We build training and demonstration cells for technical schools and trade fairs, and want a small six-axis robot arm of our own. It comes with an electric gripper and stands on a cabinet with an operator panel.

1. Load: 4 kg at the tool flange. With the gripper fitted, parts of up to 1.5 kg.
2. Reach: at least 600 mm from the base axis to the wrist centre. The base turns 340° in all, because work is laid out almost all round it.
3. Pace: half a turn of the base, stretched out and fully loaded, within 1 s.
4. Repeatability: ±0.05 mm.
5. Gripper: 70 N of grip and at least 10 mm of opening. It keeps its grip if power fails.
6. Safety: the arm holds its pose without power and restarts without homing. The first three axes have mechanical stops that withstand the full torque of their drives.
7. Tools: flange to ISO 9409-1-31.5-4-M5. At the forearm, ten signal lines and two switched air lines for 4 mm hose.
8. Controller: our existing separate unit, with 200 V servo outputs, 24 V and an RS-485 encoder bus. One detachable cable brings motor power and encoder signals to the arm.
9. Cabinet: the arm's mounting face 450 to 550 mm above the floor. Feet and fittings stay within 750 by 650 mm, cables apart. It stands by itself during set-up; the floor may be drilled.
10. Panel: emergency stop with two opening contacts, three push buttons, a small display.
11. Mass: under 100 kg complete.
12. Surroundings: dry rooms, with learners close by at standstill. Motors and wiring are kept away from hands and knocks.
13. Volume and cost: 1,500 a year, a mid-priced product. We are machine builders with a machine shop and hand assembly. Hard tooling for large metal parts would not pay at this volume.

## Design

**What the load asks of each joint**

The worst pose is the arm stretched level. I take an upper arm of 275 mm, a forearm of 300 mm set 95 mm above the elbow axis, and 80 mm from wrist centre to flange. The wrist centre then lies 275 + √(300² + 95²) = 590 mm from the shoulder axis. That axis stands 85 mm ahead of the base axis, so the reach is 675 mm.

At the shoulder the load weighs in with 4 × 9.81 × 0.67 = 26 N m. The links add about 45 N m by estimate. At the elbow the load gives 4 × 9.81 × 0.395 = 15.5 N m, and the links about 12.

The base carries no weight moment, but it has to accelerate the arm. The load's inertia is 4 × 0.755² = 2.3 kg m², and with the links I estimate 5.

**Gearing that repeats to a few hundredths**

An error of 0.05 mm at 755 mm is 14 seconds of arc. A good planetary gearbox with one minute of backlash would already allow 0.22 mm. So every axis gets a strain wave unit with its own crossed-roller output bearing.

| Axis | Reduction | Motor, N m | Reducer rated / peak, N m | Speed, °/s |
|---|---|---|---|---|
| J1 | 80 | 1.27 | 39 / 98 | 425 |
| J2 | 120 | 1.25 | 87 / 217 | 283 |
| J3 | 100 | 0.75 | 40 / 82 | 309 |
| J4 | 80 | 0.32 | 16 / 34 | 425 |
| J5 | 104 | 0.16 | 7.8 / 23 | 327 |
| J6 | 50 | 0.16 | 5.4 / 16 | 680 |

On every axis motor torque times reduction exceeds the reducer's rating, so the reducer sets the limit and the controller caps the peak. J2 needs about 71 N m of its 87, and J3 about 28 of its 40.

**Motors inside, with a way through for wires**

At J2 and J3 I weigh a framed servo in line with the reducer against a frameless motor on a hollow shaft. The 400 W framed motor is 116 mm long. Behind its reducer it would end 10 mm short of the drum's end and block the bore, so the wiring would have to go outside. The hollow cartridge ends 52 mm short of the drum's end, which leaves room for the harness to turn in. Reducer, motor, brake and encoder are built up on the bench and slide in as one piece.

J1 and J4 have more room beside the axis. There a framed motor, cheaper to buy and replace, drives a hollow reducer by toothed belt. At J5 a motor in line would stick out of the fork's side by its 115 mm. It lies across the fork instead, 146 mm behind the wrist axis, and a belt runs along one cheek. The J6 motor sits in the wrist body.

**Cast links and moulded covers**

Base, shoulder, upper arm, elbow, fork and wrist are hollow and curved. Milling them from solid would turn most of the metal into chips, and die-casting tools are ruled out. Sand casting in aluminium A356 with cores gives closed sections with walls of about 5 mm, and milling is left for seats, faces and holes. The drum mouths are cast thick so that risers can feed the cartridge seats, then milled out.

Covers are ABS mouldings with 2.5 mm walls; their small moulds suit 1,500 a year. Most round pieces are turned from 6061 aluminium, C45 steel or acetal, and most flat ones are laser-cut.

Spigots centre the reducers, and diamond pins clock them. The screws carry torque by friction. Twelve M4 of class 12.9 at J2, at about 7 kN each, hold 12 × 7,000 × 0.15 × 0.0285 = 359 N m against the peak of 217. That preload presses the A356 under each head with 7,000 / 22.6 = 310 MPa, above its yield of about 170, so 9 mm hardened washers must be added, as at J1 and J3; the M3 at the outputs of J4 and J5 need 7 mm ones.

**Stops for a base that turns 340°**

At J2 and J3 a 12 mm steel dog runs into a polyurethane pad 1° beyond the range. At J2, peak torque plus weight push with 288 / 0.0665 = 4.3 kN. That bends the dog to about 350 MPa, which a hardened pin bears. The stop pin presses its 14 mm deep seat in the 6061 housing with up to about 230 MPa; that yields at 276.

At J1 a fixed pad in the dog's path would cost too much travel. The dog instead meets the tooth of a loose steel ring, 1.5° beyond the range. The ring carries the push round to a block with two short pads at the front. The drive's 98 / 0.074 = 1.3 kN bends this dog to about 145 MPa. In a crash the block's aluminium horns give way, and the block is exchanged.

**A gripper that stays shut**

A gear motor limited to 1.2 N m turns a pinion of 4.5 mm radius between two racks. Each rack gets 1.2 / 0.0045 / 2 = 133 N. I estimate that about 80 N reach the finger tips after friction in the greased T-slot. Each jaw travels 6 mm between stop pins. A spring-applied brake keeps the grip, and the driver board runs the motor on until it has closed.

Between flat fingers, friction of 0.2 would hold a part with 2 × 70 × 0.2 = 28 N. That is 1.9 times the weight of 1.5 kg, short of the usual factor of 2 even at rest. Each finger therefore has a V, 26 mm wide and 6.5 mm deep, for round parts of 56 to 58 mm that lie across it. Its flanks slope 1 in 2 and raise the hold along the part to 28 × √(1 + 0.5²) = 31 N, 2.1 times the weight. To leave the V sideways, the part would have to force the jaws apart, which takes 2 × 70 × 0.5 = 70 N even without friction.

**Wires, air and panel**

One 68-pole plug at the back of the base takes the controller's cable; 54 contacts are used. A separate earth lead goes to a stud beside it. The harness runs through the bores of J1 to J4, with acetal tubes between it and the spinning shafts. Over J1 it has 415 mm of free length to twist in. At J4 the air hose has a rotary coupler, so it is not twisted. Two valves in the fork feed four ports. The first valve's two have elbows and carry pressure in turn; the other two are plugged.

J6 has no bore, so the gripper's cable runs outside, which also leaves the ten inner lines free for other tools.

**A cabinet that does not nod**

The arm bolts to a 19.05 mm steel plate welded between rails of 38.1 mm square tube. Under J2's 217 N m I estimate that the plate alone twists by up to 0.4 mrad, or 0.3 mm at the flange; a 10 mm plate would twist seven times as much. Sheets of 1.9 mm close the frame.

The whole, with its load, is held down by about 89 × 9.81 × 0.247 = 216 N m, against some 90 from the stretched arm. It therefore stands by itself. J2's peak matches that figure, so each foot has a lug for a floor anchor. Running slowly under a torque cap would not replace the anchors. If the upright upper arm pushes against something with its end, 275 mm above J2, then 216 / (1 + 835 / 275) = 53 N m at J2 can already tip the cabinet, and J2 needs 71 to hold the arm level. The controller therefore keeps the drives off and the brakes shut until the fitter has confirmed that the anchors are set.

**Building and servicing it**

The cabinet is finished first. The arm grows from the base upward: J1 reducer, turntable, shoulder, J1 motor from below, J2 cartridge, upper arm, elbow with J3 and J4, fork, wrist. Then the harnesses are threaded and the covers closed. The arm is bolted to the cabinet, and the gripper comes last.

The harness parts at plugs in the base, behind the J3 drum cap and in the fork. A new J1 or J4 belt goes over the parted end. The encoders' backup cell sits behind the connector plate, whose wires are long enough to draw it out.

**Check against the brief**

- 4 kg at the flange: met; J2 is at 71 of 87 N m. The wrist's limit of 6.66 N m lets the load's centre lie up to 90 mm ahead of the flange, which brings J2 to 75.
- 1.5 kg in the gripper: met for the wrist, with 5.4 N m of an allowed 6.66. The grip on round parts of 56 to 58 mm is not shown: its 2.1 times their weight at rest assumes a friction of 0.2 and the 70 N, both still to be measured. Other parts this heavy need fingers shaped to hold them by form, each pair for one kind of part. A fast move can still throw the part, so the controller holds its acceleration to 3 m/s² until a test clears more. With gravity that takes 1.5 × (9.81 + 3) = 19 of the 31 N, a factor of only 1.6. For 2 the fingers need a facing with a friction of at least 0.25, which is not in the model yet. An emergency stop or a power cut shuts the brakes, which this limit does not govern, and can still throw the part, so the fence round the arm has to hold it.
- Reach and base turn: met, 675 mm and 340°.
- Half turn: 0.8 s by calculation (98 N m on 5 kg m², then 425°/s); to be tested. Missed with a part of 1.5 kg in the gripper: the part swings 0.93 m from the base axis, so at 3 m/s², centripetal share included, the half turn takes at least 4.19 × √(0.93 / 3) = 2.3 s. In 1 s it would take 16 m/s², for which the fingers must hold the part by form.
- Repeatability: to be tested.
- Grip: 12 mm of opening, met. The 70 N are to be tested.
- Holding and restart: met, with a brake and an absolute encoder on every axis and a brake on the gripper. J2's brake holds 1.5 × 120 = 180 N m against 71, J3's 150 against 28. A power cut in the first half second of a grip, before that brake closes, may cost some force; to be tested.
- Stops: met by calculation for drive torque. A full-speed crash at J2 or J3 spoils a pin seat, and the motor housing must be exchanged.
- Flange, forearm services, controller cable and panel: met, with four M5 on 31.5 mm; ten lines and two air lines; one 68-pole plug; two opening contacts, three buttons and a 3.5-inch display.
- Cabinet: met, 500 mm high and 672 by 574 mm over feet and fittings.
- Mass: 85 kg by estimate. The castings may bring it to about 91; to be weighed.
- Protected wiring: met for the arm, missed for the gripper's cable. This must run in a tough, flexible hose all along the arm, which the model does not have yet. The hose makes it thicker and stiffer, so the hose's size, the saddles and the loops at wrist, elbow and shoulder have to be worked out and then tested, and release waits for that. J4 and J6 together can twist that cable further than it bears, so programs must limit them, and it counts as a wear part.
- Cost: not costed, so a middling price is not shown; castings, reducers and motors must be quoted before release.

Two more limits fall to the controller. It must keep the folded forearm off the base, and hold J5 above −110° while the gripper is fitted.

design.py (build123d, millimetres) builds the pieces and their assembly, and ends with product, the parts list, where each made piece names the folder of its shop programs. Its other words: bodies: what moves as one, the first standing still; joins: how the copies of a body hold; joints: a tree, each at 0 in the pose drawn; stops: copies that meet at the end of a range; couples: gears, screws, belts and cables; order: each copy with the way it comes from, and how far; show: about six seconds of the product at work; yearly: how many are made in a year; spec: the ratings, loads, sizes and flows of such a product; drives: what moves each axis; tools: tool points with their payload; harnesses: wires and cables with their ends, holds and runs, cut to length. Part 1 of 5:

FILE: design.py
"""Six-axis industrial arm for 4 kg, with an electric gripper, on a cabinet with an operator panel."""
from collections import namedtuple
from functools import cache
from itertools import accumulate
from math import acos, asin, atan2, copysign, cos, degrees, dist, hypot, pi, radians, sin, sqrt, tan

from build123d import *


Holes = namedtuple("Holes", "name plane spots d depth kind", defaults=["drill"])  # drill, tap, ream (H7), slip (E7, with a lead-in) or sink (flat bottom)
Seat = namedtuple("Seat", "name plane d depth cored fit", defaults=[0, False])  # a round recess; a fit has a lead-in
PITCH = {2: 0.4, 2.5: 0.45, 3: 0.5, 4: 0.7, 5: 0.8, 6: 1, 8: 1.25, 10: 1.5, 12: 1, 14: 1.5, 16: 1.5}  # M12 to M16 are the fine threads of sockets and plugs
CLEAR = {2: 2.4, 2.5: 2.9, 3: 3.4, 4: 4.5, 5: 5.5, 6: 6.6, 8: 9, 10: 12}
LEAD_IN, STOCK, DRAFT, CAST_WALL, COVER_WALL, SEAM, FIT = 0.5, 2, 1.5, 5, 2.5, 0.4, 0.02
COVER_FILLET, RIB_FILLET, EDGE_BREAK = COVER_WALL / 2, 0.6, 0.3  # inside corners and rib roots of the mouldings, and the cut rims of castings and cabinet sheets
GATE_WIDTH, GATE_DEPTH = 4, 1.4  # the covers' edge gates
SPIGOT_FIT, PRESS = 0.15, 0.01  # on the diameter: the play of the large spigots (H8/e8), and the interference of bearing seats and dowels (k5, m6)
SLIP, SLIP_ROOM, DOWEL_HALF = 0.03, 0.5, {3: 4, 4: 5}  # a dowel is pressed half its length into one piece and slips into the other
UP, DOWN = (Align.CENTER, Align.CENTER, Align.MIN), (Align.CENTER, Align.CENTER, Align.MAX)


def polar(r, angle):
    return r * cos(radians(angle)), r * sin(radians(angle))


def circle_of(pcd, count, start=0):
    return [polar(pcd / 2, start + 360 * k / count) for k in range(count)]


def corners(a, b, x=0, y=0):
    return [(x - a, y - b), (x + a, y - b), (x + a, y + b), (x - a, y + b)]


def facing(way, x=0, y=0, z=0):
    """The plane through a point that looks along an axis."""
    normal = [{"+": 1, "-": -1}[way[0]] * (way[1] == axis) for axis in "XYZ"]
    return Plane((x, y, z), (0, normal[0], 0) if normal[0] else (1, 0, 0), normal)


def dowel_holes(kind, plane, spots, d, depth=None):
    return Holes("dowels", plane, spots, d, depth or DOWEL_HALF[d] + SLIP_ROOM * (kind == "slip"), kind)


def zero_mark(way, x, y, z):
    """A dimple that stands beside its fellow on the next link when the axis is at 0"""
    return Holes("zero mark", facing(way, x, y, z), [(0, 0)], 1.5, 1.5)


# Axes. Each link is drawn with the arm reaching toward -x and the upper arm on the -y side.
J2_HEIGHT, J2_OFFSET, UPPER_ARM, J4_OFFSET, FOREARM, WRIST = 335, 85, 275, 95, 300, 80
POSE = {"J1": 6, "J2": 9, "J3": 44, "J4": 0, "J5": 37, "J6": 0}  # from the upper arm upright and the forearm level
# J2 and J3 have the rated 240 and 280 degrees, placed midway between the angles at which upper arm and fork, at any turn of J4, would meet the shoulder
TRAVEL = {"J1": (-170, 170), "J2": (-102, 138), "J3": (-201.5, 78.5), "J4": (-270, 270), "J5": (-120, 120), "J6": (-360, 360)}
TABLE = 500  # cabinet top above the floor

# Strain wave units: the flange seats on z = 0 and the output looks up
Gear = namedtuple("Gear", "od flange pcd screws m body depth out_z out_d out_pcd out_screws out_m in_z in_d in_pcd in_m bore post_r")
GEAR_25 = Gear(115, 9, 102, 12, 4, 90, 27.5, 21, 76, 57, 12, 4, -33, 40, 33, 3, 25, 39.5)
GEAR_20 = Gear(95, 8, 84, 12, 3, 74, 25.5, 21, 62, 46, 8, 4, -33, 40, 33, 3, 21, 0)
GEAR_17 = Gear(84, 7, 74, 12, 3, 64, 28.5, 21, 54, 40, 12, 3, -34, 31, 26, 2.5, 19, 26.5)
SPACER_ANGLES, PLATE_ANGLES, SPACER_WALL, SPACER_LENGTH = (-106, 106, 180), (-128, -84, 84, 128), 10.4, 23.5  # the motor spacer's screws, from the motor's side
FLAT_OD, FLAT_BODY, FLAT_PCD, FLAT_OUT = 68, 54, 61, 42  # the flat size 14 units of the wrist
J5_FLANGE, J5_OUT_PCD, J6_RING, J6_BODY, J6_OUT_PCD = 5, 24, 17, 10, 13
# Spigots centre each reducer. One diamond pin, relieved along the radius, clocks its output, and one the flange of a hollow unit; they are pressed into the links
J5_DOWEL, J6_DOWEL, DIAMOND_LAND, DIAMOND_STEP = [polar(J5_OUT_PCD / 2, 90)], [polar(15, 100)], 1.2, 1


def diamond_seat(plane, spots, d):
    """The blind hole for a diamond pin's shank, which is thicker than its head, so that the reducer shuts it in."""
    return dowel_holes("ream", plane, spots, d + DIAMOND_STEP, DOWEL_HALF[d])


def flange_dowel(g):
    return [polar(g.pcd / 2, 180 + 180 / g.screws)]


def output_dowel(g, side=1):
    """Seen on the output, or on the link (side -1)."""
    return [polar(g.out_pcd / 2, side * (90 - 180 / g.out_screws))]


def output_holes(g, plane, wall):
    """What a link needs to be screwed and dowelled to a reducer's output."""
    return [Holes("output", plane, circle_of(g.out_pcd, g.out_screws), CLEAR[g.out_m], wall + 3), diamond_seat(plane, output_dowel(g, -1), g.out_m)]


# Servo motors with brake and encoder: the flange face is z = 0 and the shaft looks up
Key = namedtuple("Key", "width sunk hub start length")  # DIN 6885 A, in the motor maker's size: how deep it lies in the shaft, and how deep the hub's keyway is
Servo = namedtuple("Servo", "side pcd m screws pilot shaft reach stator brake encoder encoder_d sockets facing key")  # sockets: power on the brake, signals on the encoder
SERVO_J1 = Servo(60, 70, 5, 4, 50, 14, 30, 62, 30, 24, 54, (72, 100), 90, Key(5, 3, 2.3, 5.5, 16))
SERVO_J4 = Servo(40, 46, 4, 2, 30, 8, 25, 62, 34, 27, 36, (68, 112), -90, Key(3, 1.8, 1.4, 7, 10))
SERVO_J5 = Servo(40, 46, 4, 2, 30, 8, 15, 54, 34, 27, 36, (78, 96), 180, Key(3, 1.8, 1.4, 3, 10))
SERVO_J6 = Servo(38, 43, 3, 2, 28, 6, 14, 40, 20, 18, 30, (46,), 180, None)  # it has flying leads, and a flat on its shaft

# HTD belts: teeth on the reducer, teeth on the motor, length, width
Tooth = namedtuple("Tooth", "pitch back cord_line depth root_r tip_r flank")  # the belt, and the groove of its pulleys
HTD_5M, HTD_3M = Tooth(5, 1.7, 0.57, 2.16, 1.56, 0.48, 14), Tooth(3, 1.2, 0.38, 1.28, 0.91, 0.3, 15)
Belt = namedtuple("Belt", "large small length width tooth")
BELT_J1, BELT_J4, BELT_J5 = Belt(40, 25, 275, 9, HTD_5M), Belt(40, 25, 165, 6, HTD_3M), Belt(30, 23, 375, 6, HTD_3M)
MOTOR_PLATE, THICK_PLATE, PLATE, SHEET, THIN_SHEET = 6.35, 4.76, 3.04, 1.9, 1.52  # gauges


def pitch_radius(teeth, tooth):
    return teeth * tooth.pitch / 2 / pi


def centres(belt):
    a, b = pitch_radius(belt.large, belt.tooth), pitch_radius(belt.small, belt.tooth)
    free = (belt.length - pi * (a + b)) / 4
    return free + sqrt(free**2 - (a - b) ** 2 / 2)


# Base: z = 0 is the mounting face
FOOT_X, FOOT_HALF, FOOT_R, FOOT_TOP, FOOT_BLEND, BOLT_SEAT = (-110, 78), 114, 20, 21, 8, 17
BOLTS, DOWELS = corners(75, 94, -17), [(-78, -107), (-78, 107)]
FOOT_PIN = (6, 32)  # a round pin locates the foot; a diamond pin, relieved toward it, only clocks it
SEAT_CUTTER, SEAT_REACH, SEAT_HEIGHT = 90, 11, 12  # the bolt seats are milled from the corners
BASE_TOP, J1_SEAT, DECK, DECK_D, BASE_WALL, BASE_MOUTH = 196, 185, 12, 196, 6, 168
COLUMN = [(14, -109, 97, -111, 111, 2.5, 2), (24, -107, 93, -105, 105, 2.4, 2), (45, -106, 91, -103, 103, 2.4, 2), (90, -105, 91, -102, 102, 2.4, 2),
          (135, -105, 93, -102, 102, 2.35, 2), (160, -105, 99, -104, 104, 2.25, 2), (182, -110, 108, -109, 109, 2.05, 2), (202, -111, 111, -111, 111, 2, 2)]
BOX_X, BOX_HALF, BOX_Z, BOX_HEIGHT, BOX_WINDOW, BOX_BLEND = 114, 72, 69, 124, (120, 100), 5
BOX_FACE, UNDERSIDE, DECK_FACE = facing("+X", BOX_X, 0, BOX_Z), facing("-Z", -3), facing("+Z", z=J1_SEAT)
FOOT_RELIEF, RELIEF_FRONT, RELIEF_SIDE = 2, 104, (-56, 28)  # the foot stands on its four corners
TURNTABLE_D, TURNTABLE_T, TURNTABLE_SPOTS = 170, 11, circle_of(150, 8, 22.5)
TURNTABLE_SINK = 1.5  # its screws' heads lie above the shoulder's skirt, and so pass over the stop ring's tooth
PILOT, HUB_WALL = 2, 9  # each output sits this deep in its link, whose wall is this thick there
# Hard stops: a steel dog on the moving link runs into the end of a polyurethane pad, with a steel pin close behind each end
STOP_D, STOP_PIN, DOG_PIN, DOG_REACH, PAD_WIDTH, PAD_T, PIN_SPREAD, OVERTRAVEL = 12, 30, 40, 18, 17, 15.88, 8, 1
# J1's travel leaves no room for a pad behind the dog: it meets the tooth of a greased ring, which slides round the deck against a block on two pins at the front
# A short pad lies at each end of the block, between its horn and the deck's rim. After the pad's stroke the ring meets the horn, which a crash at full speed upsets
J1_STOP_R, J1_PAD_R, J1_PIN_DEPTH, RING_T, RING_TOOTH = 74, (DECK_D - PAD_WIDTH) / 2 - 0.3, 18, 12.7, 10
BLOCK_SPAN, J1_PAD_SPAN, J1_PAD_STROKE = 32, 12, 3  # degrees
HORN_WIDTH, J1_PAD_T, J1_PAD_PLAY = 6, 9.53, 0.6  # the pad has room to bulge
STOP_BLOCK_HOLES = [Holes("stop pins", facing("+Z", z=RING_T), [polar(J1_PAD_R, a) for a in (-PIN_SPREAD, PIN_SPREAD)], STOP_D + 0.2, RING_T + 1)]
J1_PIN_SPOTS, J1_DOG_TOP = [polar(J1_PAD_R, 180 + a) for a in (-PIN_SPREAD, PIN_SPREAD)], J1_SEAT + 1 + DOG_PIN
ZERO_LUG, LUG_R, LUG_BLEND, J1_FACE = -121, 5, 2.5, DECK_FACE.rotated((0, 0, 180))  # the flat sides of the lugs on base and shoulder are in line when J1 is at 0
BASE_SEATS = [Seat("deck", facing("+Z", z=BASE_TOP), DECK_D, BASE_TOP - J1_SEAT), Seat("J1 reducer", DECK_FACE, GEAR_25.body, DECK + 1, GEAR_25.body - 6, True),
              Seat("bottom plate", UNDERSIDE, 187, 5, BASE_MOUTH)]
J1_TAPS = Holes("J1 reducer", DECK_FACE, circle_of(GEAR_25.pcd, GEAR_25.screws), 4, 8.5, "tap")
BOTTOM_TAPS = Holes("bottom plate", UNDERSIDE.offset(-5), circle_of(177, 4, 45), 4, 8, "tap")
BOX_TAPS = Holes("connector plate", BOX_FACE, corners(64, 53), 4, 9, "tap")
DECK_PORTS, DECK_PLUG = Holes("driver ports", DECK_FACE.rotated((0, 0, POSE["J1"])), TURNTABLE_SPOTS, 14, DECK + 3, "tap"), 8  # screw plugs shut them once the shoulder is on
BASE_EARTH = Holes("earth", DECK_FACE, [polar(66, -39)], 4, DECK + 2, "tap")  # its screw stands under the deck
BASE_HOLES = [J1_TAPS, BOTTOM_TAPS, BOX_TAPS, DECK_PORTS, BASE_EARTH,
              Holes("stop pins", DECK_FACE, J1_PIN_SPOTS, STOP_D, J1_PIN_DEPTH, "ream"), diamond_seat(J1_FACE, flange_dowel(GEAR_25), GEAR_25.m),
              Holes("bolts", facing("-Z"), BOLTS, CLEAR[10], BOLT_SEAT + 1), dowel_holes("slip", facing("-Z"), DOWELS, FOOT_PIN[0], BOLT_SEAT + 1)]

# The drums of J2 and J3, and the motor cartridge in each
DRUM_FACE, DRUM_END, ARM_FACE, DRUM_MOUTH = -78, 94, -79, 108
GEAR_SEAT = ARM_FACE - PILOT + GEAR_25.out_z
Cartridge = namedtuple("Cartridge", "gear od pcd stack stop_r swing dog spread leads earth")  # spread: from the pad's middle to each stop pin, which stands between two screws
CARTRIDGE_J2, CARTRIDGE_J3 = Cartridge(GEAR_25, 152, 134, 18, 66.5, TRAVEL["J2"], 90, 45, 300, 255), Cartridge(GEAR_20, 136, 118, 10, 58, [-a for a in TRAVEL["J3"]], 157.5, 22.5, 60, 15)
CARTRIDGE_FLANGE, CARTRIDGE_SINK, FEED_WALL = 14, 6, 18


def pad_middle(c):
    return c.dog + sum(c.swing) / 2 + 180


def pad_span(c):
    return 360 - (max(c.swing) - min(c.swing)) - 2 * (degrees(asin(STOP_D / 2 / c.stop_r)) + OVERTRAVEL)


def stop_spots(c):
    return [polar(c.stop_r, pad_middle(c) + a) for a in (-c.spread, c.spread)]


def cartridge_spots(c):
    return circle_of(c.pcd, 8, pad_middle(c) + c.spread - 22.5)


def cartridge_dowel(c):
    return [polar(c.pcd / 2, pad_middle(c) + c.spread + 135)]


def drum_seats(c, x, z):
    return [Seat("cartridge", facing("-Y", x, DRUM_FACE, z), c.od, GEAR_SEAT + CARTRIDGE_FLANGE - DRUM_FACE, c.pcd - 16, True)]


def drum_holes(c, x, z):
    seat, rim = facing("-Y", x, GEAR_SEAT + CARTRIDGE_FLANGE, z), facing("+Y", x, DRUM_END, z)
    return [Holes("cartridge", seat, cartridge_spots(c), 5, 9.5, "tap"), dowel_holes("slip", seat, cartridge_dowel(c), 4),
            Holes("drum cap", rim, CAP_SPOTS, 4, 8, "tap"), Holes("earth", rim, [polar(58.5, -c.earth)], 4, 9, "tap")]


CAP_R, CAP_HEIGHT, CAP_SPOTS, WELL_FLOOR = 67, 9, circle_of(118, 4, 45), 3

# Shoulder: about the J1 axis, heights as on the base
SKIRT, SHOULDER_LEDGE, ARM_NOTCH_R, NECK_WALL = 199, 245, 105, 6
SHOULDER_SEAT = J1_SEAT + GEAR_25.out_z + HUB_WALL
NECK = [(194, -111, 111, -111, 111, 2, 2), (216, -109, 110, -110, 110, 2.05, 2), (238, -108, 104, -105, 105, 2.3, 2), (255, -112, 84, -88, 96, 2.8, 2.1),
        (275, -122, 46, -70, 88, 3.2, 2.4), (302, -136, 8, -64, 82, 3.4, 2.8), (338, -142, -26, -60, 78, 3.4, 3.2)]
NECK_ROOM = [(229, -101, 99, -100, 100, 2.2, 2), (238, -101, 95, -96, 97, 2.3, 2), (253, -105, 76, -80, 90, 2.8, 2.1), (272, -113, 39, -64, 82, 3.2, 2.4),
             (299, -126, 2, -58, 76, 3.4, 2.8), (336, -134, -32, -54, 72, 3.4, 3.2)]
SHOULDER_DRUM = [(84, DRUM_FACE - STOCK), (83, DRUM_FACE + 14), (75, -25), (72, 0)]  # radius, y: the flare toward the upper arm
OVAL, OVAL_SPOTS = (50, 26), [(-15.5, 0), (15.5, 0)]
SHOULDER_PAD = Plane(Rot(0, 0, 11) * facing("-Y", 0, -110.5, 222).location)
SHOULDER_SEATS = [Seat("turntable", facing("-Z", z=SKIRT), TURNTABLE_D, SHOULDER_SEAT - SKIRT, 128, True), *drum_seats(CARTRIDGE_J2, -J2_OFFSET, J2_HEIGHT)]
SHOULDER_HOLES = [Holes("turntable", facing("-Z", z=SHOULDER_SEAT), TURNTABLE_SPOTS, 6, 12, "tap"),
                  Holes("stop dog", facing("-Z", z=SHOULDER_SEAT), [(-J1_STOP_R, 0)], STOP_D, J1_DOG_TOP - SHOULDER_SEAT, "ream"), *drum_holes(CARTRIDGE_J2, -J2_OFFSET, J2_HEIGHT)]
SHOULDER_PAD_HOLES = [Holes("oval plate", SHOULDER_PAD, OVAL_SPOTS, 4, 7.5, "tap"), Holes("spare fixing", SHOULDER_PAD, [(-20, -17)], 4, 9, "tap")]
SHOULDER_MARK = zero_mark("+X", SHOULDER_DRUM[0][0] - J2_OFFSET, DRUM_FACE + 3, J2_HEIGHT)

# Upper arm: about the J2 axis, z toward J3. It bows forward.
ARM_R = (84, 79)
ARM_FRONT, ARM_BACK = [(-76, 225), (-69, 170), (-70, 110), (-78, 50)], [(71, 50), (51, 110), (46, 170), (62, 225)]
ARM_INNER = [(77, 77, 0.6, 0.6, 13), (84, 84, 0.35, 0.35, 4), (94, 94, 0, 0, 0)]  # -y at J2 and at J3; set in at J2, at J3 and at the waist
ARM_OUTER = [(94, 94, 0, 0, 0), (102, 100.5, 0.45, 1.35, 0.4), (122, 117, 1.6, 5, 1.4), (148, 137, 3.6, 12, 2.9), (170, 153, 7, 19, 5.5), (181, 164, 13, 25, 9.5), (187, 170, 20, 32, 15)]
ARM_ROOM = [(85, 85, 6, 6, 11), (97, 96, 5.5, 6, 5.5), (122, 117, 6.5, 10.5, 6), (148, 137, 8.5, 17.5, 8), (166, 150, 12, 24, 10.5), (177, 160, 17, 29, 14)]
ARM_COVER_ROOM = [(169, 152, 9.2, 21, 7.8), (178, 161, 13.8, 26, 11), (186, 169, 22, 33.6, 17)]
ARM_SEAM, ARM_CROWN = (170, 153), 17
COVER_EDGES = {"lower": [(-95, 24), (-22, 81), (75, 62)], "upper": [(-85, 268), (-6, 211), (70, 256)]}
COVER_SPOTS = {"lower": [(-54, 57), (22, 72)], "upper": [(-43, 238), (28, 230), (6, 324)]}
ARM_WINDOWS = [((0, 0), 100), ((0, 277), 80)]
SCOOP_R, SCOOP_DEPTH, SCOOP_SIDES = 47, 7, (176, 13)  # its arc ends at these angles
ARM_BOSSES = [(-66, -171, 223), (53, -156, 210)]
HUB_FACE = ARM_FACE - PILOT - HUB_WALL
TUBE_SEAT, J4_TUBE_SEAT, COLLAR_SEAT, J4_COLLAR_SEAT, COLLAR_T = 19, 17, 34, 29, 1.5  # each guide tube's collar is shut in between link and reducer
ARM_SEATS = [seat for g, z in ((GEAR_25, 0), (GEAR_20, UPPER_ARM)) for seat in (
    Seat("output pilot", facing("+Y", 0, ARM_FACE, z), g.out_d, PILOT, 0, True), Seat("collar", facing("+Y", 0, ARM_FACE - PILOT, z), COLLAR_SEAT, COLLAR_T),
    Seat("guide tube", facing("+Y", 0, ARM_FACE - PILOT - COLLAR_T, z), TUBE_SEAT, HUB_WALL + 2, 0, True), Seat("screw face", facing("-Y", 0, HUB_FACE - 3, z), g.out_pcd + 26, 3))]
DOG_SPOTS = [(x, y + z) for c, z in ((CARTRIDGE_J2, 0), (CARTRIDGE_J3, UPPER_ARM)) for x, y in [polar(c.stop_r, c.dog)]]
ARM_EARTH = Holes("earth", facing("-Y", 0, HUB_FACE), [polar(20, 135)], 4, HUB_WALL + 2, "tap")
DOG_HOLES = Holes("stop dogs", facing("+Y", 0, ARM_FACE), [(x, -z) for x, z in DOG_SPOTS], STOP_D, DOG_PIN - DOG_REACH, "ream")
ARM_MARKS = [zero_mark("+X", r, ARM_FACE - 3, z) for r, z in zip(ARM_R, (0, UPPER_ARM))]
ARM_HOLES = [*(h for g, z in ((GEAR_25, 0), (GEAR_20, UPPER_ARM)) for h in output_holes(g, facing("+Y", 0, ARM_FACE - PILOT, z), HUB_WALL)), DOG_HOLES, ARM_EARTH,
             *(Holes("boss", facing("-Y", *boss), [(0, 0)], m, 9, "tap") for boss, m in zip(ARM_BOSSES, (6, 4)))]

# Elbow housing: about the J3 axis. Rows: x, half width, bottom and top from the J4 line, bevel across and up
ELBOW_FRONT, ELBOW_BACK, ELBOW_REAR_FOOT, FORK_BACK = -111, 67, 40, -114
ELBOW_BOX = [(ELBOW_FRONT - 4, 52, -52, 52, 17, 12), (-20, 52, -52, 50, 17, 12), (ELBOW_BACK + 4, 52, -51, 43, 17, 11)]
ELBOW_CAP = [(0, 52, -51, 43.3, 17, 11), (18, 50.5, -46, 40.5, 17, 11), (32, 48, -36, 37, 17, 11), (40, 42, -22, 28, 15, 10)]
CHIN_HALF, CHIN_FOOT, CHIN_R, CHIN_HEIGHT, CHIN_END = 28, 35, 10, 36, 25  # housing and cap swell under the tail of the J4 motor
ELBOW_DRUM = [(79, DRUM_FACE - STOCK), (78, -55), (73, -28), (70, 0)]
J4_SEAT = FORK_BACK - PILOT + GEAR_17.out_z
ELBOW_PAD, ELBOW_REAR = facing("+Z", 12, 0, J4_OFFSET + 50), facing("+X", ELBOW_BACK, 0, J4_OFFSET)
J4_FACE, BELT_PORT = Plane((J4_SEAT, 0, J4_OFFSET), (0, 0, -1), (-1, 0, 0)), facing("+Y", -60, ELBOW_BOX[0][1] - 1.5, 71)  # a gauge reaches the J4 belt through the port
ELBOW_MARKS = [zero_mark("+X", ELBOW_DRUM[0][0], DRUM_FACE + 3, 0), zero_mark("-Z", ELBOW_FRONT + 3, 0, J4_OFFSET - 52)]
ELBOW_SEATS = [Seat("J4 flange", facing("-X", ELBOW_FRONT, 0, J4_OFFSET), GEAR_17.od + 3, J4_SEAT - ELBOW_FRONT, 58),
               Seat("J4 reducer", facing("-X", J4_SEAT, 0, J4_OFFSET), GEAR_17.body, 13, 58, True), Seat("belt port", BELT_PORT.offset(3), 22, 3), *drum_seats(CARTRIDGE_J3, 0, 0)]
ELBOW_CAP_TAPS = Holes("rear cap", ELBOW_REAR, [(-40, 2), (40, 2)], 4, 10, "tap")
# The J4 stay reaches in from the rear face: its tongue holds the air line on the J4 axis, and the wires beside it
J4_STAY_FACE, J4_STAY_WIDTH, J4_STAY_SCREW, J4_STAY_TIE, HOSE_ASIDE = ELBOW_REAR.rotated((-20, 0, 0)), 14, -45, 9, -4.5
J4_STAY_PATH = [(J4_STAY_SCREW - 5, THIN_SHEET / 2), (-2.9, THIN_SHEET / 2), (-2.9, 15)]
ELBOW_HOLES = [Holes("J4 stay", J4_STAY_FACE, [(J4_STAY_SCREW, -HOSE_ASIDE)], 4, 10, "tap"),
               Holes("J4 reducer", facing("-X", J4_SEAT, 0, J4_OFFSET), circle_of(GEAR_17.pcd, GEAR_17.screws), 3, 6, "tap"), ELBOW_CAP_TAPS,
               diamond_seat(J4_FACE, flange_dowel(GEAR_17), GEAR_17.m), Holes("belt port", BELT_PORT, [(0, 0)], 16, 9, "tap"),
               Holes("oval plate", ELBOW_PAD, OVAL_SPOTS, 4, 11, "tap"), *drum_holes(CARTRIDGE_J3, 0, 0)]

# Fork: along the J4 line, x from the J3 axis
FORK_HALF, FORK_R, FORK_GAP, FORK_SEAM, FORK_FACE, FORK_STEP, FORK_HUB = 51, 46, 35.5, 39, 46, 3.2, 7
FORK_RIM = FORK_SEAM + SEAM  # the covers stand on their bosses, with their rims clear
WRIST_R, WRIST_HALF, NECK_END = 42, 34, WRIST - 24
J5_MOTOR_Z = 21.5
J5_MOTOR_X = -FOREARM + sqrt(centres(BELT_J5) ** 2 - J5_MOTOR_Z**2)
J5_SLANT = degrees(asin(J5_MOTOR_Z / centres(BELT_J5)))
FORK_COVER_SPOTS = [(-340, 0), (-244, 41), (-244, -41), (-121.5, -43), (-121.5, 43)]
FORK_COVERS = {"near": (23, 19), "far": (26.5, 14)}  # height, radius of the edge
BULGE = [(4, -216, -118.5, -15, 48.3), (39, -180, -119.5, 5, 46.5)]  # its foot and top: height, front, rear, lower and upper side
FORK_NEAR, FORK_FAR, FORK_REAR = facing("-Y", 0, -FORK_FACE), facing("+Y", 0, FORK_FACE), facing("+X", FORK_BACK)
J5_NEAR, J5_FAR = facing("-Y", -FOREARM, -FORK_FACE), facing("+Y", -FOREARM, FORK_FACE)
JOURNAL_D, JOURNAL_SPOTS, J5_PLATE_SPOTS = 38, circle_of(46, 4, 45), [(-27, 0), (27, 0)]
SERVICE_FACE, SERVICE_PLATE, SERVICE_SPOTS = facing("+Z", -204, 0, 47), (46, 60), corners(18.5, 25.5)
USER_SOCKET, AIR_PORTS = (4, 7), [(14, -15), (-12, -15), (-15, 2), (-12, 17)]
VALVE_FACE, VALVE_SPOTS, CHEEK_TIE = facing("+Z", -160, 0, -43), [(0, -16), (0, 16)], (-254, -18.5)
CHEEK_TIE_SLANT = 22  # the tie mount points the J6 leads into their loop
FORK_PORT, FORK_CAP_D, FORK_CAP_SEAT, FORK_CAP_ROOM = 50, 53, facing("-X", -238), 21  # the driver of the J4 screws comes in by the port, which a flush cap then shuts
FORK_CAP_FLAT = FORK_CAP_D / 2 - 0.7  # a flat under the cap keeps its gate clear of the bore, and sealant fills it
FORK_SEATS = [Seat("front cap", FORK_CAP_SEAT.offset(FORK_CAP_ROOM), FORK_CAP_D, FORK_CAP_ROOM, FORK_PORT),
              Seat("output pilot", FORK_REAR, GEAR_17.out_d, PILOT, 0, True), Seat("collar", FORK_REAR.offset(-PILOT), J4_COLLAR_SEAT, COLLAR_T),
              Seat("guide tube", FORK_REAR.offset(-PILOT - COLLAR_T), J4_TUBE_SEAT, FORK_HUB + 2, 0, True),
              Seat("J5 reducer", J5_FAR, FLAT_BODY, 12, 0, True), Seat("journal", J5_NEAR, JOURNAL_D, 12, 0, True)]
J5_TAPS = Holes("J5 reducer", J5_FAR, circle_of(FLAT_PCD, 6, -J5_SLANT), 3, 12, "tap")
FORK_EARTH = Holes("earth", FORK_NEAR, [(-240, 22)], 4, 9, "tap")
FORK_DIMPLES = Holes("dimples", facing("+Z", -128, 0, FORK_HALF + 0.5), [(0, -15), (0, 15)], 5, 1, "sink")
FORK_MARKS = [zero_mark("-Z", FORK_BACK - 3, 0, -FORK_HALF - 1), zero_mark("-Z", -FOREARM, (FORK_GAP + FORK_SEAM) / 2, -FORK_R)]
FORK_HOLES = [FORK_EARTH, FORK_DIMPLES, *output_holes(GEAR_17, Plane((FORK_BACK - PILOT, 0, 0), (0, -1, 0), (1, 0, 0)), FORK_HUB), J5_TAPS,
              Holes("cover", FORK_NEAR, FORK_COVER_SPOTS, 3, 6, "tap"), Holes("cover", FORK_FAR, FORK_COVER_SPOTS, 3, 6, "tap"),
              Holes("journal", J5_NEAR, JOURNAL_SPOTS, 3, 6, "tap"), Holes("tie mount", FORK_NEAR, [CHEEK_TIE], 4, 7, "tap"),
              Holes("motor plate", facing("+Y", J5_MOTOR_X, FORK_FACE, J5_MOTOR_Z), J5_PLATE_SPOTS, 4, 9, "tap"),
              Holes("service plate", SERVICE_FACE, SERVICE_SPOTS, 3, 6, "tap"), Holes("user socket", SERVICE_FACE, [USER_SOCKET], 22, 14, "sink"),
              Holes("air ports", SERVICE_FACE, AIR_PORTS, 13, 14, "sink"), Holes("valves", facing("-Z", -160, 0, -52), VALVE_SPOTS, CLEAR[4], 12),
              Holes("valve screws", facing("-Z", -160, 0, -52), VALVE_SPOTS, 9, 4, "sink")]

# Wrist body: about the wrist centre, the flange toward -x
J5_OUT, WRIST_WEB, BEARING = 27.5, 5, (25, 37, 7)  # 6805
J5_COLLAR, J5_COLLAR_FLOOR = 35, facing("-Y", 0, BEARING[2] + 2 - WRIST_HALF)  # the guide tube's seat behind the bearing
WRIST_NOSE, WRIST_ROOM = facing("-X", -NECK_END), (-23, J5_OUT - WRIST_WEB - 1.5)
WRIST_SEATS = [Seat("J6 reducer", WRIST_NOSE, FLAT_BODY, J6_BODY + 1, 44, True), Seat("J6 motor", WRIST_NOSE.offset(-J6_BODY - 1), 52, 16, 40),
               Seat("J5 reducer", facing("+Y", 0, WRIST_HALF), FLAT_BODY + 2, WRIST_HALF - J5_OUT - 1.5),
               Seat("J5 output", facing("+Y", 0, J5_OUT + 1.5), FLAT_OUT, 1.5, 0, True), Seat("screw face", facing("-Y", 0, -WRIST_HALF), 33, WRIST_HALF + J5_OUT - WRIST_WEB),
               Seat("bearing", facing("-Y", 0, -WRIST_HALF), BEARING[1] + FIT, BEARING[2], 33, True), Seat("guide tube", J5_COLLAR_FLOOR.offset(2), J5_COLLAR, 2, 33)]
J6_TAPS = Holes("J6 reducer", WRIST_NOSE, circle_of(FLAT_PCD, 8, 22.5), 3, 9, "tap")
WRIST_HOLES = [J6_TAPS, Holes("J5 output", facing("+Y", 0, J5_OUT), circle_of(J5_OUT_PCD, 6), CLEAR[3], WRIST_WEB + 3), diamond_seat(facing("+Y", 0, J5_OUT), J5_DOWEL, 3)]
WRIST_MARKS = [zero_mark("-Z", 0, WRIST_HALF - 3, 0.5 - WRIST_R), zero_mark("+Y", 3 - NECK_END, FLAT_OD / 2, 0)]

# Turned pieces: the lowest z, then (diameter, z at which it ends) for the outside and for the bore
Turned = namedtuple("Turned", "start outside inside edge", defaults=[(), 0.4])
TURNTABLE = Turned(-PILOT, [(TURNTABLE_D - SPIGOT_FIT, HUB_WALL)], [(GEAR_25.out_d, 0), (COLLAR_SEAT, COLLAR_T), (TUBE_SEAT, HUB_WALL)], LEAD_IN)
TURNTABLE_FOOT = facing("-Z", z=-PILOT)
TURNTABLE_HOLES = [*output_holes(GEAR_25, facing("-Z"), HUB_WALL), Holes("shoulder", TURNTABLE_FOOT, TURNTABLE_SPOTS, CLEAR[6], TURNTABLE_T),
                   Holes("shoulder", TURNTABLE_FOOT, TURNTABLE_SPOTS, 11, TURNTABLE_SINK, "sink"), Holes("stop dog", TURNTABLE_FOOT, [(-J1_STOP_R, 0)], STOP_D, TURNTABLE_T + 1, "ream")]
TUBE_PRESS, TUBE_WALL = 0.08, 1.25
J1_TUBE, DRUM_TUBE, J4_TUBE = (Turned(-length, [(d, 0.2 - wall), (seat - 1, COLLAR_T - wall), (d + TUBE_PRESS, 0)], [(d - 2 * TUBE_WALL, 0)]) for d, seat, wall, length in (
    (TUBE_SEAT, COLLAR_SEAT, HUB_WALL, 87), (TUBE_SEAT, COLLAR_SEAT, HUB_WALL, 133), (J4_TUBE_SEAT, J4_COLLAR_SEAT, FORK_HUB, 86)))

# Inside a cartridge, from the reducer's seat
STATOR_D, STATOR_END, WINDING, ROTOR_D, ROTOR_BORE, BACK_WALL = 70, -55, 5, 48, 40, -72
BACK_T, SHAFT_STEP, FLOAT, BOND_GAP = 10, -58, 0.3, 0.08  # the reducers locate the shafts: each ball bearing finds its place in a plain bore, and is bonded there
BRAKE_D, BRAKE_LENGTH, ENCODER_LENGTH, BRAKE_SPOTS, SHAFT_FLATS = 55, 16, 9, circle_of(47, 3), 24
LEAD_R, SOCKET_R, SOCKET_BEHIND = 31, 31, 30  # the sockets of brake and encoder stand this many degrees before the motor's leads
CARTRIDGE_END = BACK_WALL - BRAKE_LENGTH - ENCODER_LENGTH
ROTOR_SHAFT = Turned(CARTRIDGE_END, [(BEARING[0] + PRESS, BACK_WALL + FLOAT + BEARING[2]), (27, SHAFT_STEP), (ROTOR_BORE - 2 * FIT, STATOR_END + CARTRIDGE_J2.stack), (45, GEAR_25.in_z + 3)],
                     [(21, GEAR_25.in_z), (GEAR_25.in_d, GEAR_25.in_z + 3)])
ROTOR_SHAFT_HOLES = [Holes("input", facing("+Z", z=GEAR_25.in_z), circle_of(GEAR_25.in_pcd, 6), CLEAR[3], 25.2)]
ROTOR_SPACER = Turned(STATOR_END + CARTRIDGE_J3.stack, [(45, STATOR_END + CARTRIDGE_J2.stack)], [(ROTOR_BORE, STATOR_END + CARTRIDGE_J2.stack)])  # the shorter J3 rotor stops on it
UNIT_BORE, UNIT_SPIGOT, SUPPORT_END = 33, 1.5, CARTRIDGE_END - 5  # brake, encoder and tube support centre one in the other
TUBE_SUPPORT = Turned(SUPPORT_END, [(BRAKE_D, CARTRIDGE_END), (UNIT_BORE - 2 * FIT, CARTRIDGE_END + UNIT_SPIGOT)], [(TUBE_SEAT + 0.2, CARTRIDGE_END - 1), (30, CARTRIDGE_END + UNIT_SPIGOT)])
TUBE_SUPPORT_HOLES = [Holes("brake screws", facing("-Z", z=SUPPORT_END), BRAKE_SPOTS, CLEAR[4], CARTRIDGE_END - SUPPORT_END)]


def motor_housing(c):
    neck = -c.gear.depth - 0.5
    return Turned(BACK_WALL - PILOT, [(STATOR_D + 6, neck - 4), (c.gear.body + 8, -CARTRIDGE_FLANGE), (c.od - SPIGOT_FIT, 0)],
                  [(BRAKE_D, BACK_WALL), (BEARING[1] + BOND_GAP, BACK_WALL + BACK_T), (STATOR_D - 2.5, STATOR_END), (STATOR_D, neck), (c.gear.body, 0)], LEAD_IN)


def motor_housing_holes(c):
    front, back = facing("+Z"), Plane((0, 0, BACK_WALL), (1, 0, 0), (0, 0, -1))
    return [Holes("reducer", front, circle_of(c.gear.pcd, c.gear.screws), c.gear.m, 9.5, "tap"), diamond_seat(front, flange_dowel(c.gear), c.gear.m),
            Holes("drum", front, cartridge_spots(c), CLEAR[5], CARTRIDGE_FLANGE), Holes("drum", front, cartridge_spots(c), 9.5, CARTRIDGE_SINK, "sink"),
            dowel_holes("ream", front, cartridge_dowel(c), 4, CARTRIDGE_FLANGE + 1), Holes("stops", front, stop_spots(c), STOP_D, CARTRIDGE_FLANGE + 1, "ream"),
            Holes("brake", back, BRAKE_SPOTS, 4, BACK_T + 1.5, "tap"), Holes("motor leads", back.offset(PILOT), [polar(LEAD_R, -c.leads)], 5, BACK_T + PILOT)]


# Pulleys: the blank, its teeth from z to z, its holes and its key
Pulley = namedtuple("Pulley", "teeth tooth blank face holes key", defaults=[None])
BELT_SIDE = 1.4  # from a reducer's input to the edge of its belt


def tip_d(teeth, tooth):
    return round(2 * (pitch_radius(teeth, tooth) - tooth.cord_line), 2)


def gear_pulley(g, belt):
    face, d = (g.in_z - belt.width - 2.5, g.in_z - 1), tip_d(belt.large, belt.tooth)
    blank = Turned(face[0], [(d, face[1]), (round(d + 3), g.in_z + PILOT)], [(g.bore, g.in_z), (g.in_d, g.in_z + PILOT)], 0.3)
    return Pulley(belt.large, belt.tooth, blank, face, [Holes("input", facing("-Z", z=face[0]), circle_of(g.in_pcd, 6), CLEAR[g.in_m], belt.width + 3)])


def motor_pulley(servo, belt, hub, hub_d):
    face, d = (hub[1] + belt.width + 2.2, hub[1] + 1.2), tip_d(belt.small, belt.tooth)
    blank = Turned(hub[0], [(hub_d, hub[1]), (round(d + 3), face[1]), (d, face[0])], [(servo.shaft, face[0])], 0.3)
    return Pulley(belt.small, belt.tooth, blank, face, [Holes("set screw", facing("+X", hub_d / 2, 0, sum(hub) / 2), [(0, 0)], 3, (hub_d - servo.shaft) / 2 + 1, "tap")], servo.key)


J1_PULLEY, J4_PULLEY = gear_pulley(GEAR_25, BELT_J1), gear_pulley(GEAR_17, BELT_J4)
J1_MOTOR_PULLEY, J4_MOTOR_PULLEY, J5_MOTOR_PULLEY = motor_pulley(SERVO_J1, BELT_J1, (5.2, 12.2), 30), motor_pulley(SERVO_J4, BELT_J4, (5.2, 15.2), 20), motor_pulley(SERVO_J5, BELT_J5, (2.5, 7.5), 20)
J5_SHAFT, J5_SHAFT_Z, J5_KEY = 8, (6, 13), Key(2, 1.2, 1, 6.3, 6)  # an end screw draws the J5 pulley against its shaft's collar
J5_PULLEY = Pulley(BELT_J5.large, HTD_3M, Turned(J5_SHAFT_Z[0], [(tip_d(BELT_J5.large, HTD_3M), 15.3), (30, 16.3)], [(J5_SHAFT, J5_SHAFT_Z[1]), (13, 16.3)], 0.3), (J5_SHAFT_Z[0], 15.3), [], J5_KEY)
J5_BELT_Z, SLOT_TRAVEL = 9.1, 4


def motor_spacer(g):
    """A ring between reducer and motor plate, open toward the motor, which leads the motor's heat to the casting"""
    return Turned(-g.depth - SPACER_LENGTH, [(2 * g.post_r + SPACER_WALL, -g.depth)], [(2 * g.post_r - SPACER_WALL, -g.depth)])


def spacer_spots(g, angles=SPACER_ANGLES):
    return [polar(g.post_r, a) for a in angles]


def spacer_end(g):
    return round(spacer_spots(g, PLATE_ANGLES)[1][0] + 4.5)


def motor_spacer_holes(g):
    back = facing("-Z", z=-g.depth - SPACER_LENGTH)
    return [Holes("reducer", back, spacer_spots(g), CLEAR[4], SPACER_LENGTH), Holes("reducer", back, spacer_spots(g), 7.5, 9.5, "sink"), Holes("plate", back, spacer_spots(g, PLATE_ANGLES), 4, 11, "tap")]


# Wrist and tool flange
JOURNAL_FLOAT, JOURNAL_BORE = 0.5, 21  # the reducer alone locates the wrist: the journal centres itself in the bearing, and is then screwed to the cheek
JOURNAL = Turned(WRIST_HALF - BEARING[2] - FORK_FACE, [(BEARING[0] - FIT, WRIST_HALF - FORK_FACE + FLOAT), (28, -10), (JOURNAL_D - JOURNAL_FLOAT, 0), (54, 3)], [(JOURNAL_BORE, -8), (30, 3)])
JOURNAL_HOLES = [Holes("cheek", facing("+Z", z=3), JOURNAL_SPOTS, 3 + JOURNAL_FLOAT, 3)]
# The J5 guide tube turns with the wrist, and brings the J6 leads out through the journal. They are tied to a reel on its end, and roll between this and a rib of the near cover
J5_TUBE_D, J5_TUBE_END, REEL_D, REEL_Z = JOURNAL_BORE - 0.6, 22, 36, (27.5, 33.5)
LEAD_GROOVE, LEAD_BEND, LEAD_EXIT, REEL_R = 5, 11.5, 230, REEL_D / 2 + 2.3  # the groove's width and radius, and where it brings the leads onto the rim
J5_TUBE = Turned(0, [(J5_COLLAR + TUBE_PRESS, 1.7), (J5_TUBE_D + TUBE_PRESS, J5_TUBE_END)], [(17, J5_TUBE_END)], 0.3)
LEAD_REEL = Turned(14, [(25, REEL_Z[0]), (REEL_D, REEL_Z[1])], [(J5_TUBE_D, J5_TUBE_END), (19, REEL_Z[1])], 0.3)
REEL_HOLES = [Holes("tie", facing("+Z", z=REEL_Z[1]), [(14.4, -1)], 3, REEL_Z[1] - REEL_Z[0] + 1)]
RACE_R, RACE_LENGTH, RACE_RIB, RACE_FOOT = 34.5, 85, 2, 7.5
TOOL_SPOTS, TOOL_PIN, FLANGE_D, FLANGE_T = circle_of(31.5, 4, 45), [(15.75, 0)], 40, 12  # ISO 9409-1-31.5-4-M5
TOOL_PIN_D, TOOL_PIN_DEPTH, TOOL_PIN_PLAY = 5, 5, 1.5  # the pin, and its slot in the adapter disc
TOOL_FLANGE = Turned(0, [(FLANGE_D - FIT, FLANGE_T), (7 - FIT, FLANGE_T + PILOT)], [(20, 8)], LEAD_IN)
TOOL_FLANGE_HOLES = [Holes("tool", facing("-Z"), TOOL_SPOTS, 5, 8, "tap"), Holes("pin", facing("-Z"), TOOL_PIN, TOOL_PIN_D, 6, "ream"),
                     Holes("output", facing("-Z", z=8), circle_of(J6_OUT_PCD, 6), CLEAR[3], 4), diamond_seat(facing("+Z", z=FLANGE_T), J6_DOWEL, 4)]
FLANGE_MARK = zero_mark("+Y", 0, FLANGE_D / 2, 4)  # in the open, between two screws of the reducer's ring

# Gripper: z = 0 is the flange face, and the jaws run along y
DISC_END, ADAPTER, ADAPTER_T, ADAPTER_SPOTS = -18, 68, 12, corners(24, 12)
GRIP_TOP, GRIP_JOINT, GRIP_END, GRIP_SIZE, GRIP_SPOTS = DISC_END - ADAPTER_T, -91, -130, (34, 62), corners(13.5, 26.5)
GRIP_DOWELS, GRIP_BEVEL, ADAPTER_DOWEL = [(4, -26.5), (4, 26.5)], 2, 20  # two dowels through the plate locate disc and housing
GUIDE_M, GUIDE_SINK = 2.5, 5.5  # the jaw guide's screws, and their DIN 974 counterbores between its slot and its sides
ADAPTER_DISC = Turned(DISC_END, [(ADAPTER, PILOT)], [(16, 0), (FLANGE_D, PILOT)], LEAD_IN)
DISC_FACE, DISC_MARK = facing("-Z", z=DISC_END), zero_mark("+Y", 0, ADAPTER / 2, -1)  # the pinned disc repeats J6's mark at the diameter of the wrist's
ADAPTER_DISC_HOLES = [Holes("flange", DISC_FACE, TOOL_SPOTS, CLEAR[5], -DISC_END), Holes("flange", DISC_FACE, TOOL_SPOTS, 9.5, 8, "sink"),
                      Holes("plate", DISC_FACE, ADAPTER_SPOTS, 5, 12, "tap"), Holes("pin", facing("+Z"), TOOL_PIN, TOOL_PIN_D, TOOL_PIN_DEPTH, "slip"), dowel_holes("slip", DISC_FACE, GRIP_DOWELS, 4)]
GRIP_BOARD, GRIP_BOARD_SPOTS, SPACER, BOARD_T = (22, 38), [(-6, -14), (6, -14)], 3, 1.6

ADAPTER_HOLES = [Holes("disc", facing("-Z", z=GRIP_TOP), ADAPTER_SPOTS, CLEAR[5], ADAPTER_T), Holes("disc", facing("-Z", z=GRIP_TOP), ADAPTER_SPOTS, 9.5, 6, "sink"),
                 Holes("board", facing("-Z", z=GRIP_TOP), [(x, -y) for x, y in GRIP_BOARD_SPOTS], 3, 7, "tap"),
                 Holes("gripper", facing("+Z", z=DISC_END), GRIP_SPOTS, CLEAR[3], ADAPTER_T), Holes("gripper", facing("+Z", z=DISC_END), GRIP_SPOTS, 6, 4, "sink"),
                 dowel_holes("ream", facing("+Z", z=DISC_END), GRIP_DOWELS, 4, ADAPTER_T + 0.5), Holes("sensor mount", facing("-X", -ADAPTER / 2, 0, DISC_END - ADAPTER_T / 2), [(0, 0)], 5, 4.5, "tap")]
GRIP_POCKET, KEY_PANEL, GRIP_SOCKET = (26, 42, 6.5), (24, 50, 3.5), facing("-Y", 0, 0.5 - GRIP_SIZE[1] / 2, -45)
KEY_FACE, KEY_AT, KEY_SIZE = facing("-Y", 0, -GRIP_SIZE[1] / 2, (GRIP_TOP + GRIP_JOINT) / 2), (6, -18), (8, 8, 1.6)
GRIP_HOUSING_HOLES = [Holes("adapter", facing("+Z", z=GRIP_TOP), GRIP_SPOTS, 3, 9.5, "tap"), Holes("guide", facing("-Z", z=GRIP_JOINT), GRIP_SPOTS, GUIDE_M, 9.5, "tap"),
                      Holes("socket", GRIP_SOCKET, [(0, 0)], 12, 12, "tap"), *(dowel_holes("slip", end, GRIP_DOWELS, 4) for end in (facing("+Z", z=GRIP_TOP), facing("-Z", z=GRIP_JOINT)))]
SLOT_TOP, SLOT_LEDGE, SLOT_WIDE, SLOT_NECK, JAW_PLAY, STROKE = -110, -124, 20, 12, 0.04, 6  # the slot is greased
GEARMOTOR_D, GEARMOTOR_FACE, GEARMOTOR_END, GEARMOTOR_SPOTS = 22, -104, -48, [(0, -8.5), (0, 8.5)]
JAW_STOP, JAW_STOP_AT, JAW_STOP_REACH = (3, 28), (8.2, 11.5), 3  # a pin in a notch of each jaw ends its stroke both ways
GUIDE_FRONT, GUIDE_PANELS, GUIDE_PANEL = facing("-X", -GRIP_SIZE[0] / 2, 0, -102), [(-16.5, -15), (16.5, -15)], (15, 7, 2.5)
GUIDE_SEATS = [Seat("gear motor", facing("+Z", z=GRIP_JOINT), GEARMOTOR_D, GRIP_JOINT - GEARMOTOR_FACE, 0, True)]
GUIDE_HOLES = [Holes("pinion", facing("+Z", z=GEARMOTOR_FACE), [(0, 0)], 10.5, 6), Holes("gear motor", facing("+Z", z=GEARMOTOR_FACE), GEARMOTOR_SPOTS, CLEAR[2], 6),
               Holes("gear motor", facing("-Z", z=SLOT_TOP), GEARMOTOR_SPOTS, 4.2, 2.5, "sink"), Holes("housing", facing("+Z", z=GRIP_JOINT), GRIP_SPOTS, CLEAR[GUIDE_M], 24),
               Holes("housing", facing("-Z", z=GRIP_END), GRIP_SPOTS, GUIDE_SINK, 16, "sink"), Holes("side mount", GUIDE_FRONT, [(-17, 0), (17, 0)], CLEAR[4], GRIP_SIZE[0]),
               Holes("side mount", GUIDE_FRONT, [(-17, 0), (17, 0)], 9.5, 4, "sink"), Holes("side pin", GUIDE_FRONT, [(-10, -3.5)], 3.4, 3.5),
               dowel_holes("ream", facing("+Z", z=GRIP_JOINT), GRIP_DOWELS, 4),
               Holes("jaw stops", facing("+Z", z=GRIP_JOINT), [(side * JAW_STOP_AT[0], side * JAW_STOP_AT[1]) for side in (1, -1)], JAW_STOP[0], GRIP_JOINT - SLOT_TOP + 0.5, "ream")]
GUIDE_END_HOLES = [Holes("end holes", facing(way, 0, side * GRIP_SIZE[1] / 2, SLOT_TOP - 1.5), [(-12.2, 0), (12.2, 0)], 2, 1.2) for way, side in (("+Y", 1), ("-Y", -1))]
MODULE, PINION_TEETH, BACKLASH, RACK_FOOT, WIPER_T = 0.5, 18, 0.05, -118, 2
JAW_Y, JAW_TAIL, JAW_BLOCK, JAW_CORNER = (12, 29), -11, 23.5, 3.3  # each jaw bears from its tail to its end, and passes the other
PINION_R, FINGER_TOP, JAW_NECK, RACK_GAPS = MODULE * PINION_TEETH / 2, GRIP_END - 1, SLOT_NECK - 0.5, range(-2, 6)
PINION_BORE, PINION_FLAT = 4, 1.5  # the gear motor's D shaft
PINION = Turned(RACK_FOOT + 0.5, [(2 * (PINION_R + MODULE), SLOT_TOP - 0.5)], [(2.5, SLOT_TOP - 0.5)], 0.2)
FINGER_SCREW, FINGER_DOWELS, FINGER_T, WIPER_FACE, WIPER_NOTCH = 20.5, (15, 26), 11, facing("+Y", 0, JAW_Y[1], -116), (3.5, 9, 5)
FINGER = [(11, FINGER_TOP), (50, FINGER_TOP), (50, -194), (30, -194), (30, -190.5), (36.5, -177.5), (30, -164.5), (30, -147), (11, -147)]  # its V holds round parts of 56 to 58 mm
JAW_FOOT, FINGER_SEAT = facing("-Z", z=FINGER_TOP), facing("+Z", z=FINGER_TOP)
JAW_HOLES = [Holes("finger", JAW_FOOT, [(0, -FINGER_SCREW)], 4, 7.5, "tap"), dowel_holes("ream", JAW_FOOT, [(0, -y) for y in FINGER_DOWELS], 3), Holes("wiper", WIPER_FACE, [(0, 0)], 3, 5, "tap")]
FINGER_HOLES = [Holes("jaw", FINGER_SEAT, [(0, FINGER_SCREW)], CLEAR[4], 16), Holes("jaw", facing("-Z", z=-147), [(0, -FINGER_SCREW)], 7.5, 6, "sink"),
                dowel_holes("slip", FINGER_SEAT, [(0, y) for y in FINGER_DOWELS], 3)]

# Connector plate, junction board, valves and cable brackets
MAIN_SOCKET, MAIN_SPOTS, AIR_INLET, EARTH_SPOT = (-33, 23), corners(18, 18, -33, 23), (-40, -30), (-16, -32)
EARTH_WASHER = 0.8  # serrated, under each earth lug
JUNCTION_BOARD, JUNCTION_AT, JUNCTION_SPOTS, STANDOFF = (52, 84), (29, 0), corners(21, 37), 8
CELL_PEGS = [(12, -8.5), (12, 8.5)]  # the holder of a 2/3 A cell
VALVES, VALVE_HEIGHT = (44, 44, 10), 24
BRACKET_WIDTH, BRACKET_RISE, BRACKET_TIE = 10, 22, 19
BRACKET_PATH = [(-5, THIN_SHEET / 2), (10, THIN_SHEET / 2), (10, BRACKET_RISE - THIN_SHEET / 2), (25, BRACKET_RISE - THIN_SHEET / 2)]
STAY_PATH, STAY_WIDTH, STAY_TIE, STAY_SPOTS = [(-33, SHEET / 2), (-16, SHEET / 2), (-16, 80)], 18, 73, [(-27, -4.5), (-27, 4.5)]  # holds the harness far below J1

# Cabinet: z = 0 is its top
CABINET_X, CABINET_HALF, SKIRT_END, BOW, BOW_HALF, NOTCH_X, NOTCH_HALF = (-286, 256), 268, -460, 66, 222, 209, 150
CABINET_MID, TOP_SCREW_X, TOP_SCREW_Y, END_SCREW_Z = sum(CABINET_X) / 2, (-224, 0, 224), 241, (-68, -400)
TUBE, FRAME_WALL, LOAD_PLATE, LOAD_T, FOOT_PLATE = 38.1, 3.175, (-135, 105), 19.05, 12.7
RIVET_NUT, DOWEL_DEPTH = (11, 16), 8
RAIL_Y, RAIL_HALF, RAIL_Z, LOW_Z = CABINET_HALF - SHEET - TUBE / 2, CABINET_X[1] - CABINET_MID - SHEET, -SHEET - TUBE / 2, SKIRT_END + TUBE / 2
LEG_X, LEG_TOP, REAR_RAIL_X = RAIL_HALF - TUBE / 2, -SHEET - TUBE, NOTCH_X - CABINET_MID - SHEET - TUBE / 2 - 1
BOW_R = (BOW_HALF**2 + BOW**2) / 2 / BOW
BOW_ANGLE = degrees(asin(BOW_HALF / BOW_R))
FRONT_PATH = [(-CABINET_HALF, 0), (-BOW_HALF, 0), (0, BOW_HALF * tan(radians(BOW_ANGLE))), (BOW_HALF, 0), (CABINET_HALF, 0)]
FRONT_RADII = [SHEET, BOW_R - 18, SHEET]
REAR_PATH = [(-CABINET_HALF, 0), (-NOTCH_HALF - SHEET / 2, 0), (-NOTCH_HALF - SHEET / 2, NOTCH_X - CABINET_X[1]), (NOTCH_HALF + SHEET / 2, NOTCH_X - CABINET_X[1]), (NOTCH_HALF + SHEET / 2, 0), (CABINET_HALF, 0)]
TOP_SPOTS = [(CABINET_MID + x, side * TOP_SCREW_Y) for side in (-1, 1) for x in TOP_SCREW_X]
SIDE_SPOTS, END_SPOTS = [*((x, RAIL_Z) for x in TOP_SCREW_X), (-190, LOW_Z), (190, LOW_Z)], [(side * RAIL_Y, z) for side in (-1, 1) for z in END_SCREW_Z]
SIDE_RAIL_HOLES = [Holes("top", facing("+Z", z=TUBE / 2), [(x, RAIL_Y - TOP_SCREW_Y) for x in TOP_SCREW_X], RIVET_NUT[0], 6), Holes("side", facing("-Y", 0, -TUBE / 2), [(x, 0) for x in TOP_SCREW_X], RIVET_NUT[0], 6)]
LOW_RAIL_HOLES = [Holes("side", facing("-Y", 0, -TUBE / 2), [(x, 0) for x, _ in SIDE_SPOTS[3:]], RIVET_NUT[0], 6)]
LEG_HOLES = [Holes("end sheet", facing("+Z", z=TUBE / 2), [(z, 0) for z in END_SCREW_Z], RIVET_NUT[0], 6)]
LOAD_PLATE_HOLES = [Holes("bolts", facing("+Z", z=LOAD_T), BOLTS, 10, LOAD_T + 3, "tap"), dowel_holes("ream", facing("+Z", z=LOAD_T), DOWELS, FOOT_PIN[0], DOWEL_DEPTH)]
PANEL_AT, PANEL_SIZE, DISPLAY_AT, DISPLAY_SIZE = (-245, -6), (84, 210), (-247, -4), (52, 80)
STOP_AT, STOP_HOLE, BUTTONS_AT, BUTTON_HOLE = (-226, 56), 22, [(-268, 64), (-247, -73), (-219, -73)], 16
BLUE_BOX, BLUE_AT, BLUE_SPOTS, BLUE_WAY = (190, 150, 92), (-38, -15), corners(60, 12, 0, -48), (38, -44)
LID_SPOTS, LID_POST = corners(BLUE_BOX[0] / 2 - 14, BLUE_BOX[1] / 2 - 14), 75
LID_GRIP, LID_GRIP_X, FINGER_RECESS = (124, 10), -16, (96, 6, 1.2)
LID_BOSS = BLUE_BOX[2] - LID_POST
LID_TAPS = Holes("lid posts", facing("+Z", z=LID_BOSS), LID_SPOTS, 4, 12, "tap")
BLUE_SIDE_HOLES = Holes("side holes", facing("-X", -BLUE_BOX[0] / 2, 25), [(0, 12), (0, 50)], 4, 6)
ANCHOR_REACH = 60  # each foot's lug brings its M10 floor anchor out from under the cabinet


# ---------------------------------------------------------------- shared features

def rod(d, start, end, plane=Plane.XY, spots=((0, 0),), mode=Mode.ADD):
    """A cylinder, or one at each spot, from start to end along the plane's normal."""
    add([plane * Solid.make_cylinder(d / 2, abs(end - start), Plane((x, y, min(start, end)))) for x, y in spots], mode=mode)


def bore(d, start, end, plane=Plane.XY, spots=((0, 0),)):
    rod(d, start, end, plane, spots, Mode.SUBTRACT)


def machine(seats=(), holes=()):
    """Cuts seats, with their lead-ins, and holes into the piece that is being built."""
    for s in seats:
        bore(s.d, 0, -s.depth, s.plane)
        if s.fit:
            add(Solid.make_cone(s.d / 2, s.d / 2 + LEAD_IN, LEAD_IN, s.plane.offset(-LEAD_IN)), mode=Mode.SUBTRACT)
    for h in holes:
        bore(h.d + SLIP * (h.kind == "slip"), 0, -h.depth, h.plane, h.spots)
        if h.kind == "slip":
            add([h.plane * Solid.make_cone(h.d / 2, h.d / 2 + LEAD_IN, LEAD_IN, Plane((x, y, -LEAD_IN))) for x, y in h.spots], mode=Mode.SUBTRACT)
        if h.kind in ("tap", "ream", "slip"):
            d, depth = pilot_hole(h)
            bore(d, 0, -depth, h.plane, h.spots)


def pilot_hole(h):
    """Size and depth of the drilling for a tapped or reamed hole."""
    return (round(h.d - PITCH[h.d] + 0.01, 1), h.depth + 2.5 * PITCH[h.d]) if h.kind == "tap" else (h.d - 0.2, h.depth + 1)


def blended(a, b, r, where=lambda middle: True, mode=Mode.ADD):
    """Two solids, joined or one cut from the other, with a fillet where they meet."""
    both = (a + b if mode == Mode.ADD else a - b).solid()
    return both.fillet(r, [e for e in both.edges() if where(e.center()) and all(s.shell().distance_to(e @ 0.4) < 0.01 for s in (a, b))])


def slab(x0, x1, y0, y1, z0, z1):
    return Solid.make_box(x1 - x0, y1 - y0, z1 - z0, Plane((x0, y0, z0)))


def drafted(x0, x1, z0, z1, half, r=0):
    """A block that has its size on the parting y = 0 and draft to both sides."""
    with BuildPart() as block:
        with BuildSketch(Plane.XZ), Locations(((x0 + x1) / 2, (z0 + z1) / 2)):
            RectangleRounded(x1 - x0, z1 - z0, r) if r else Rectangle(x1 - x0, z1 - z0)
        extrude(amount=half, both=True, taper=DRAFT)
    return block.part
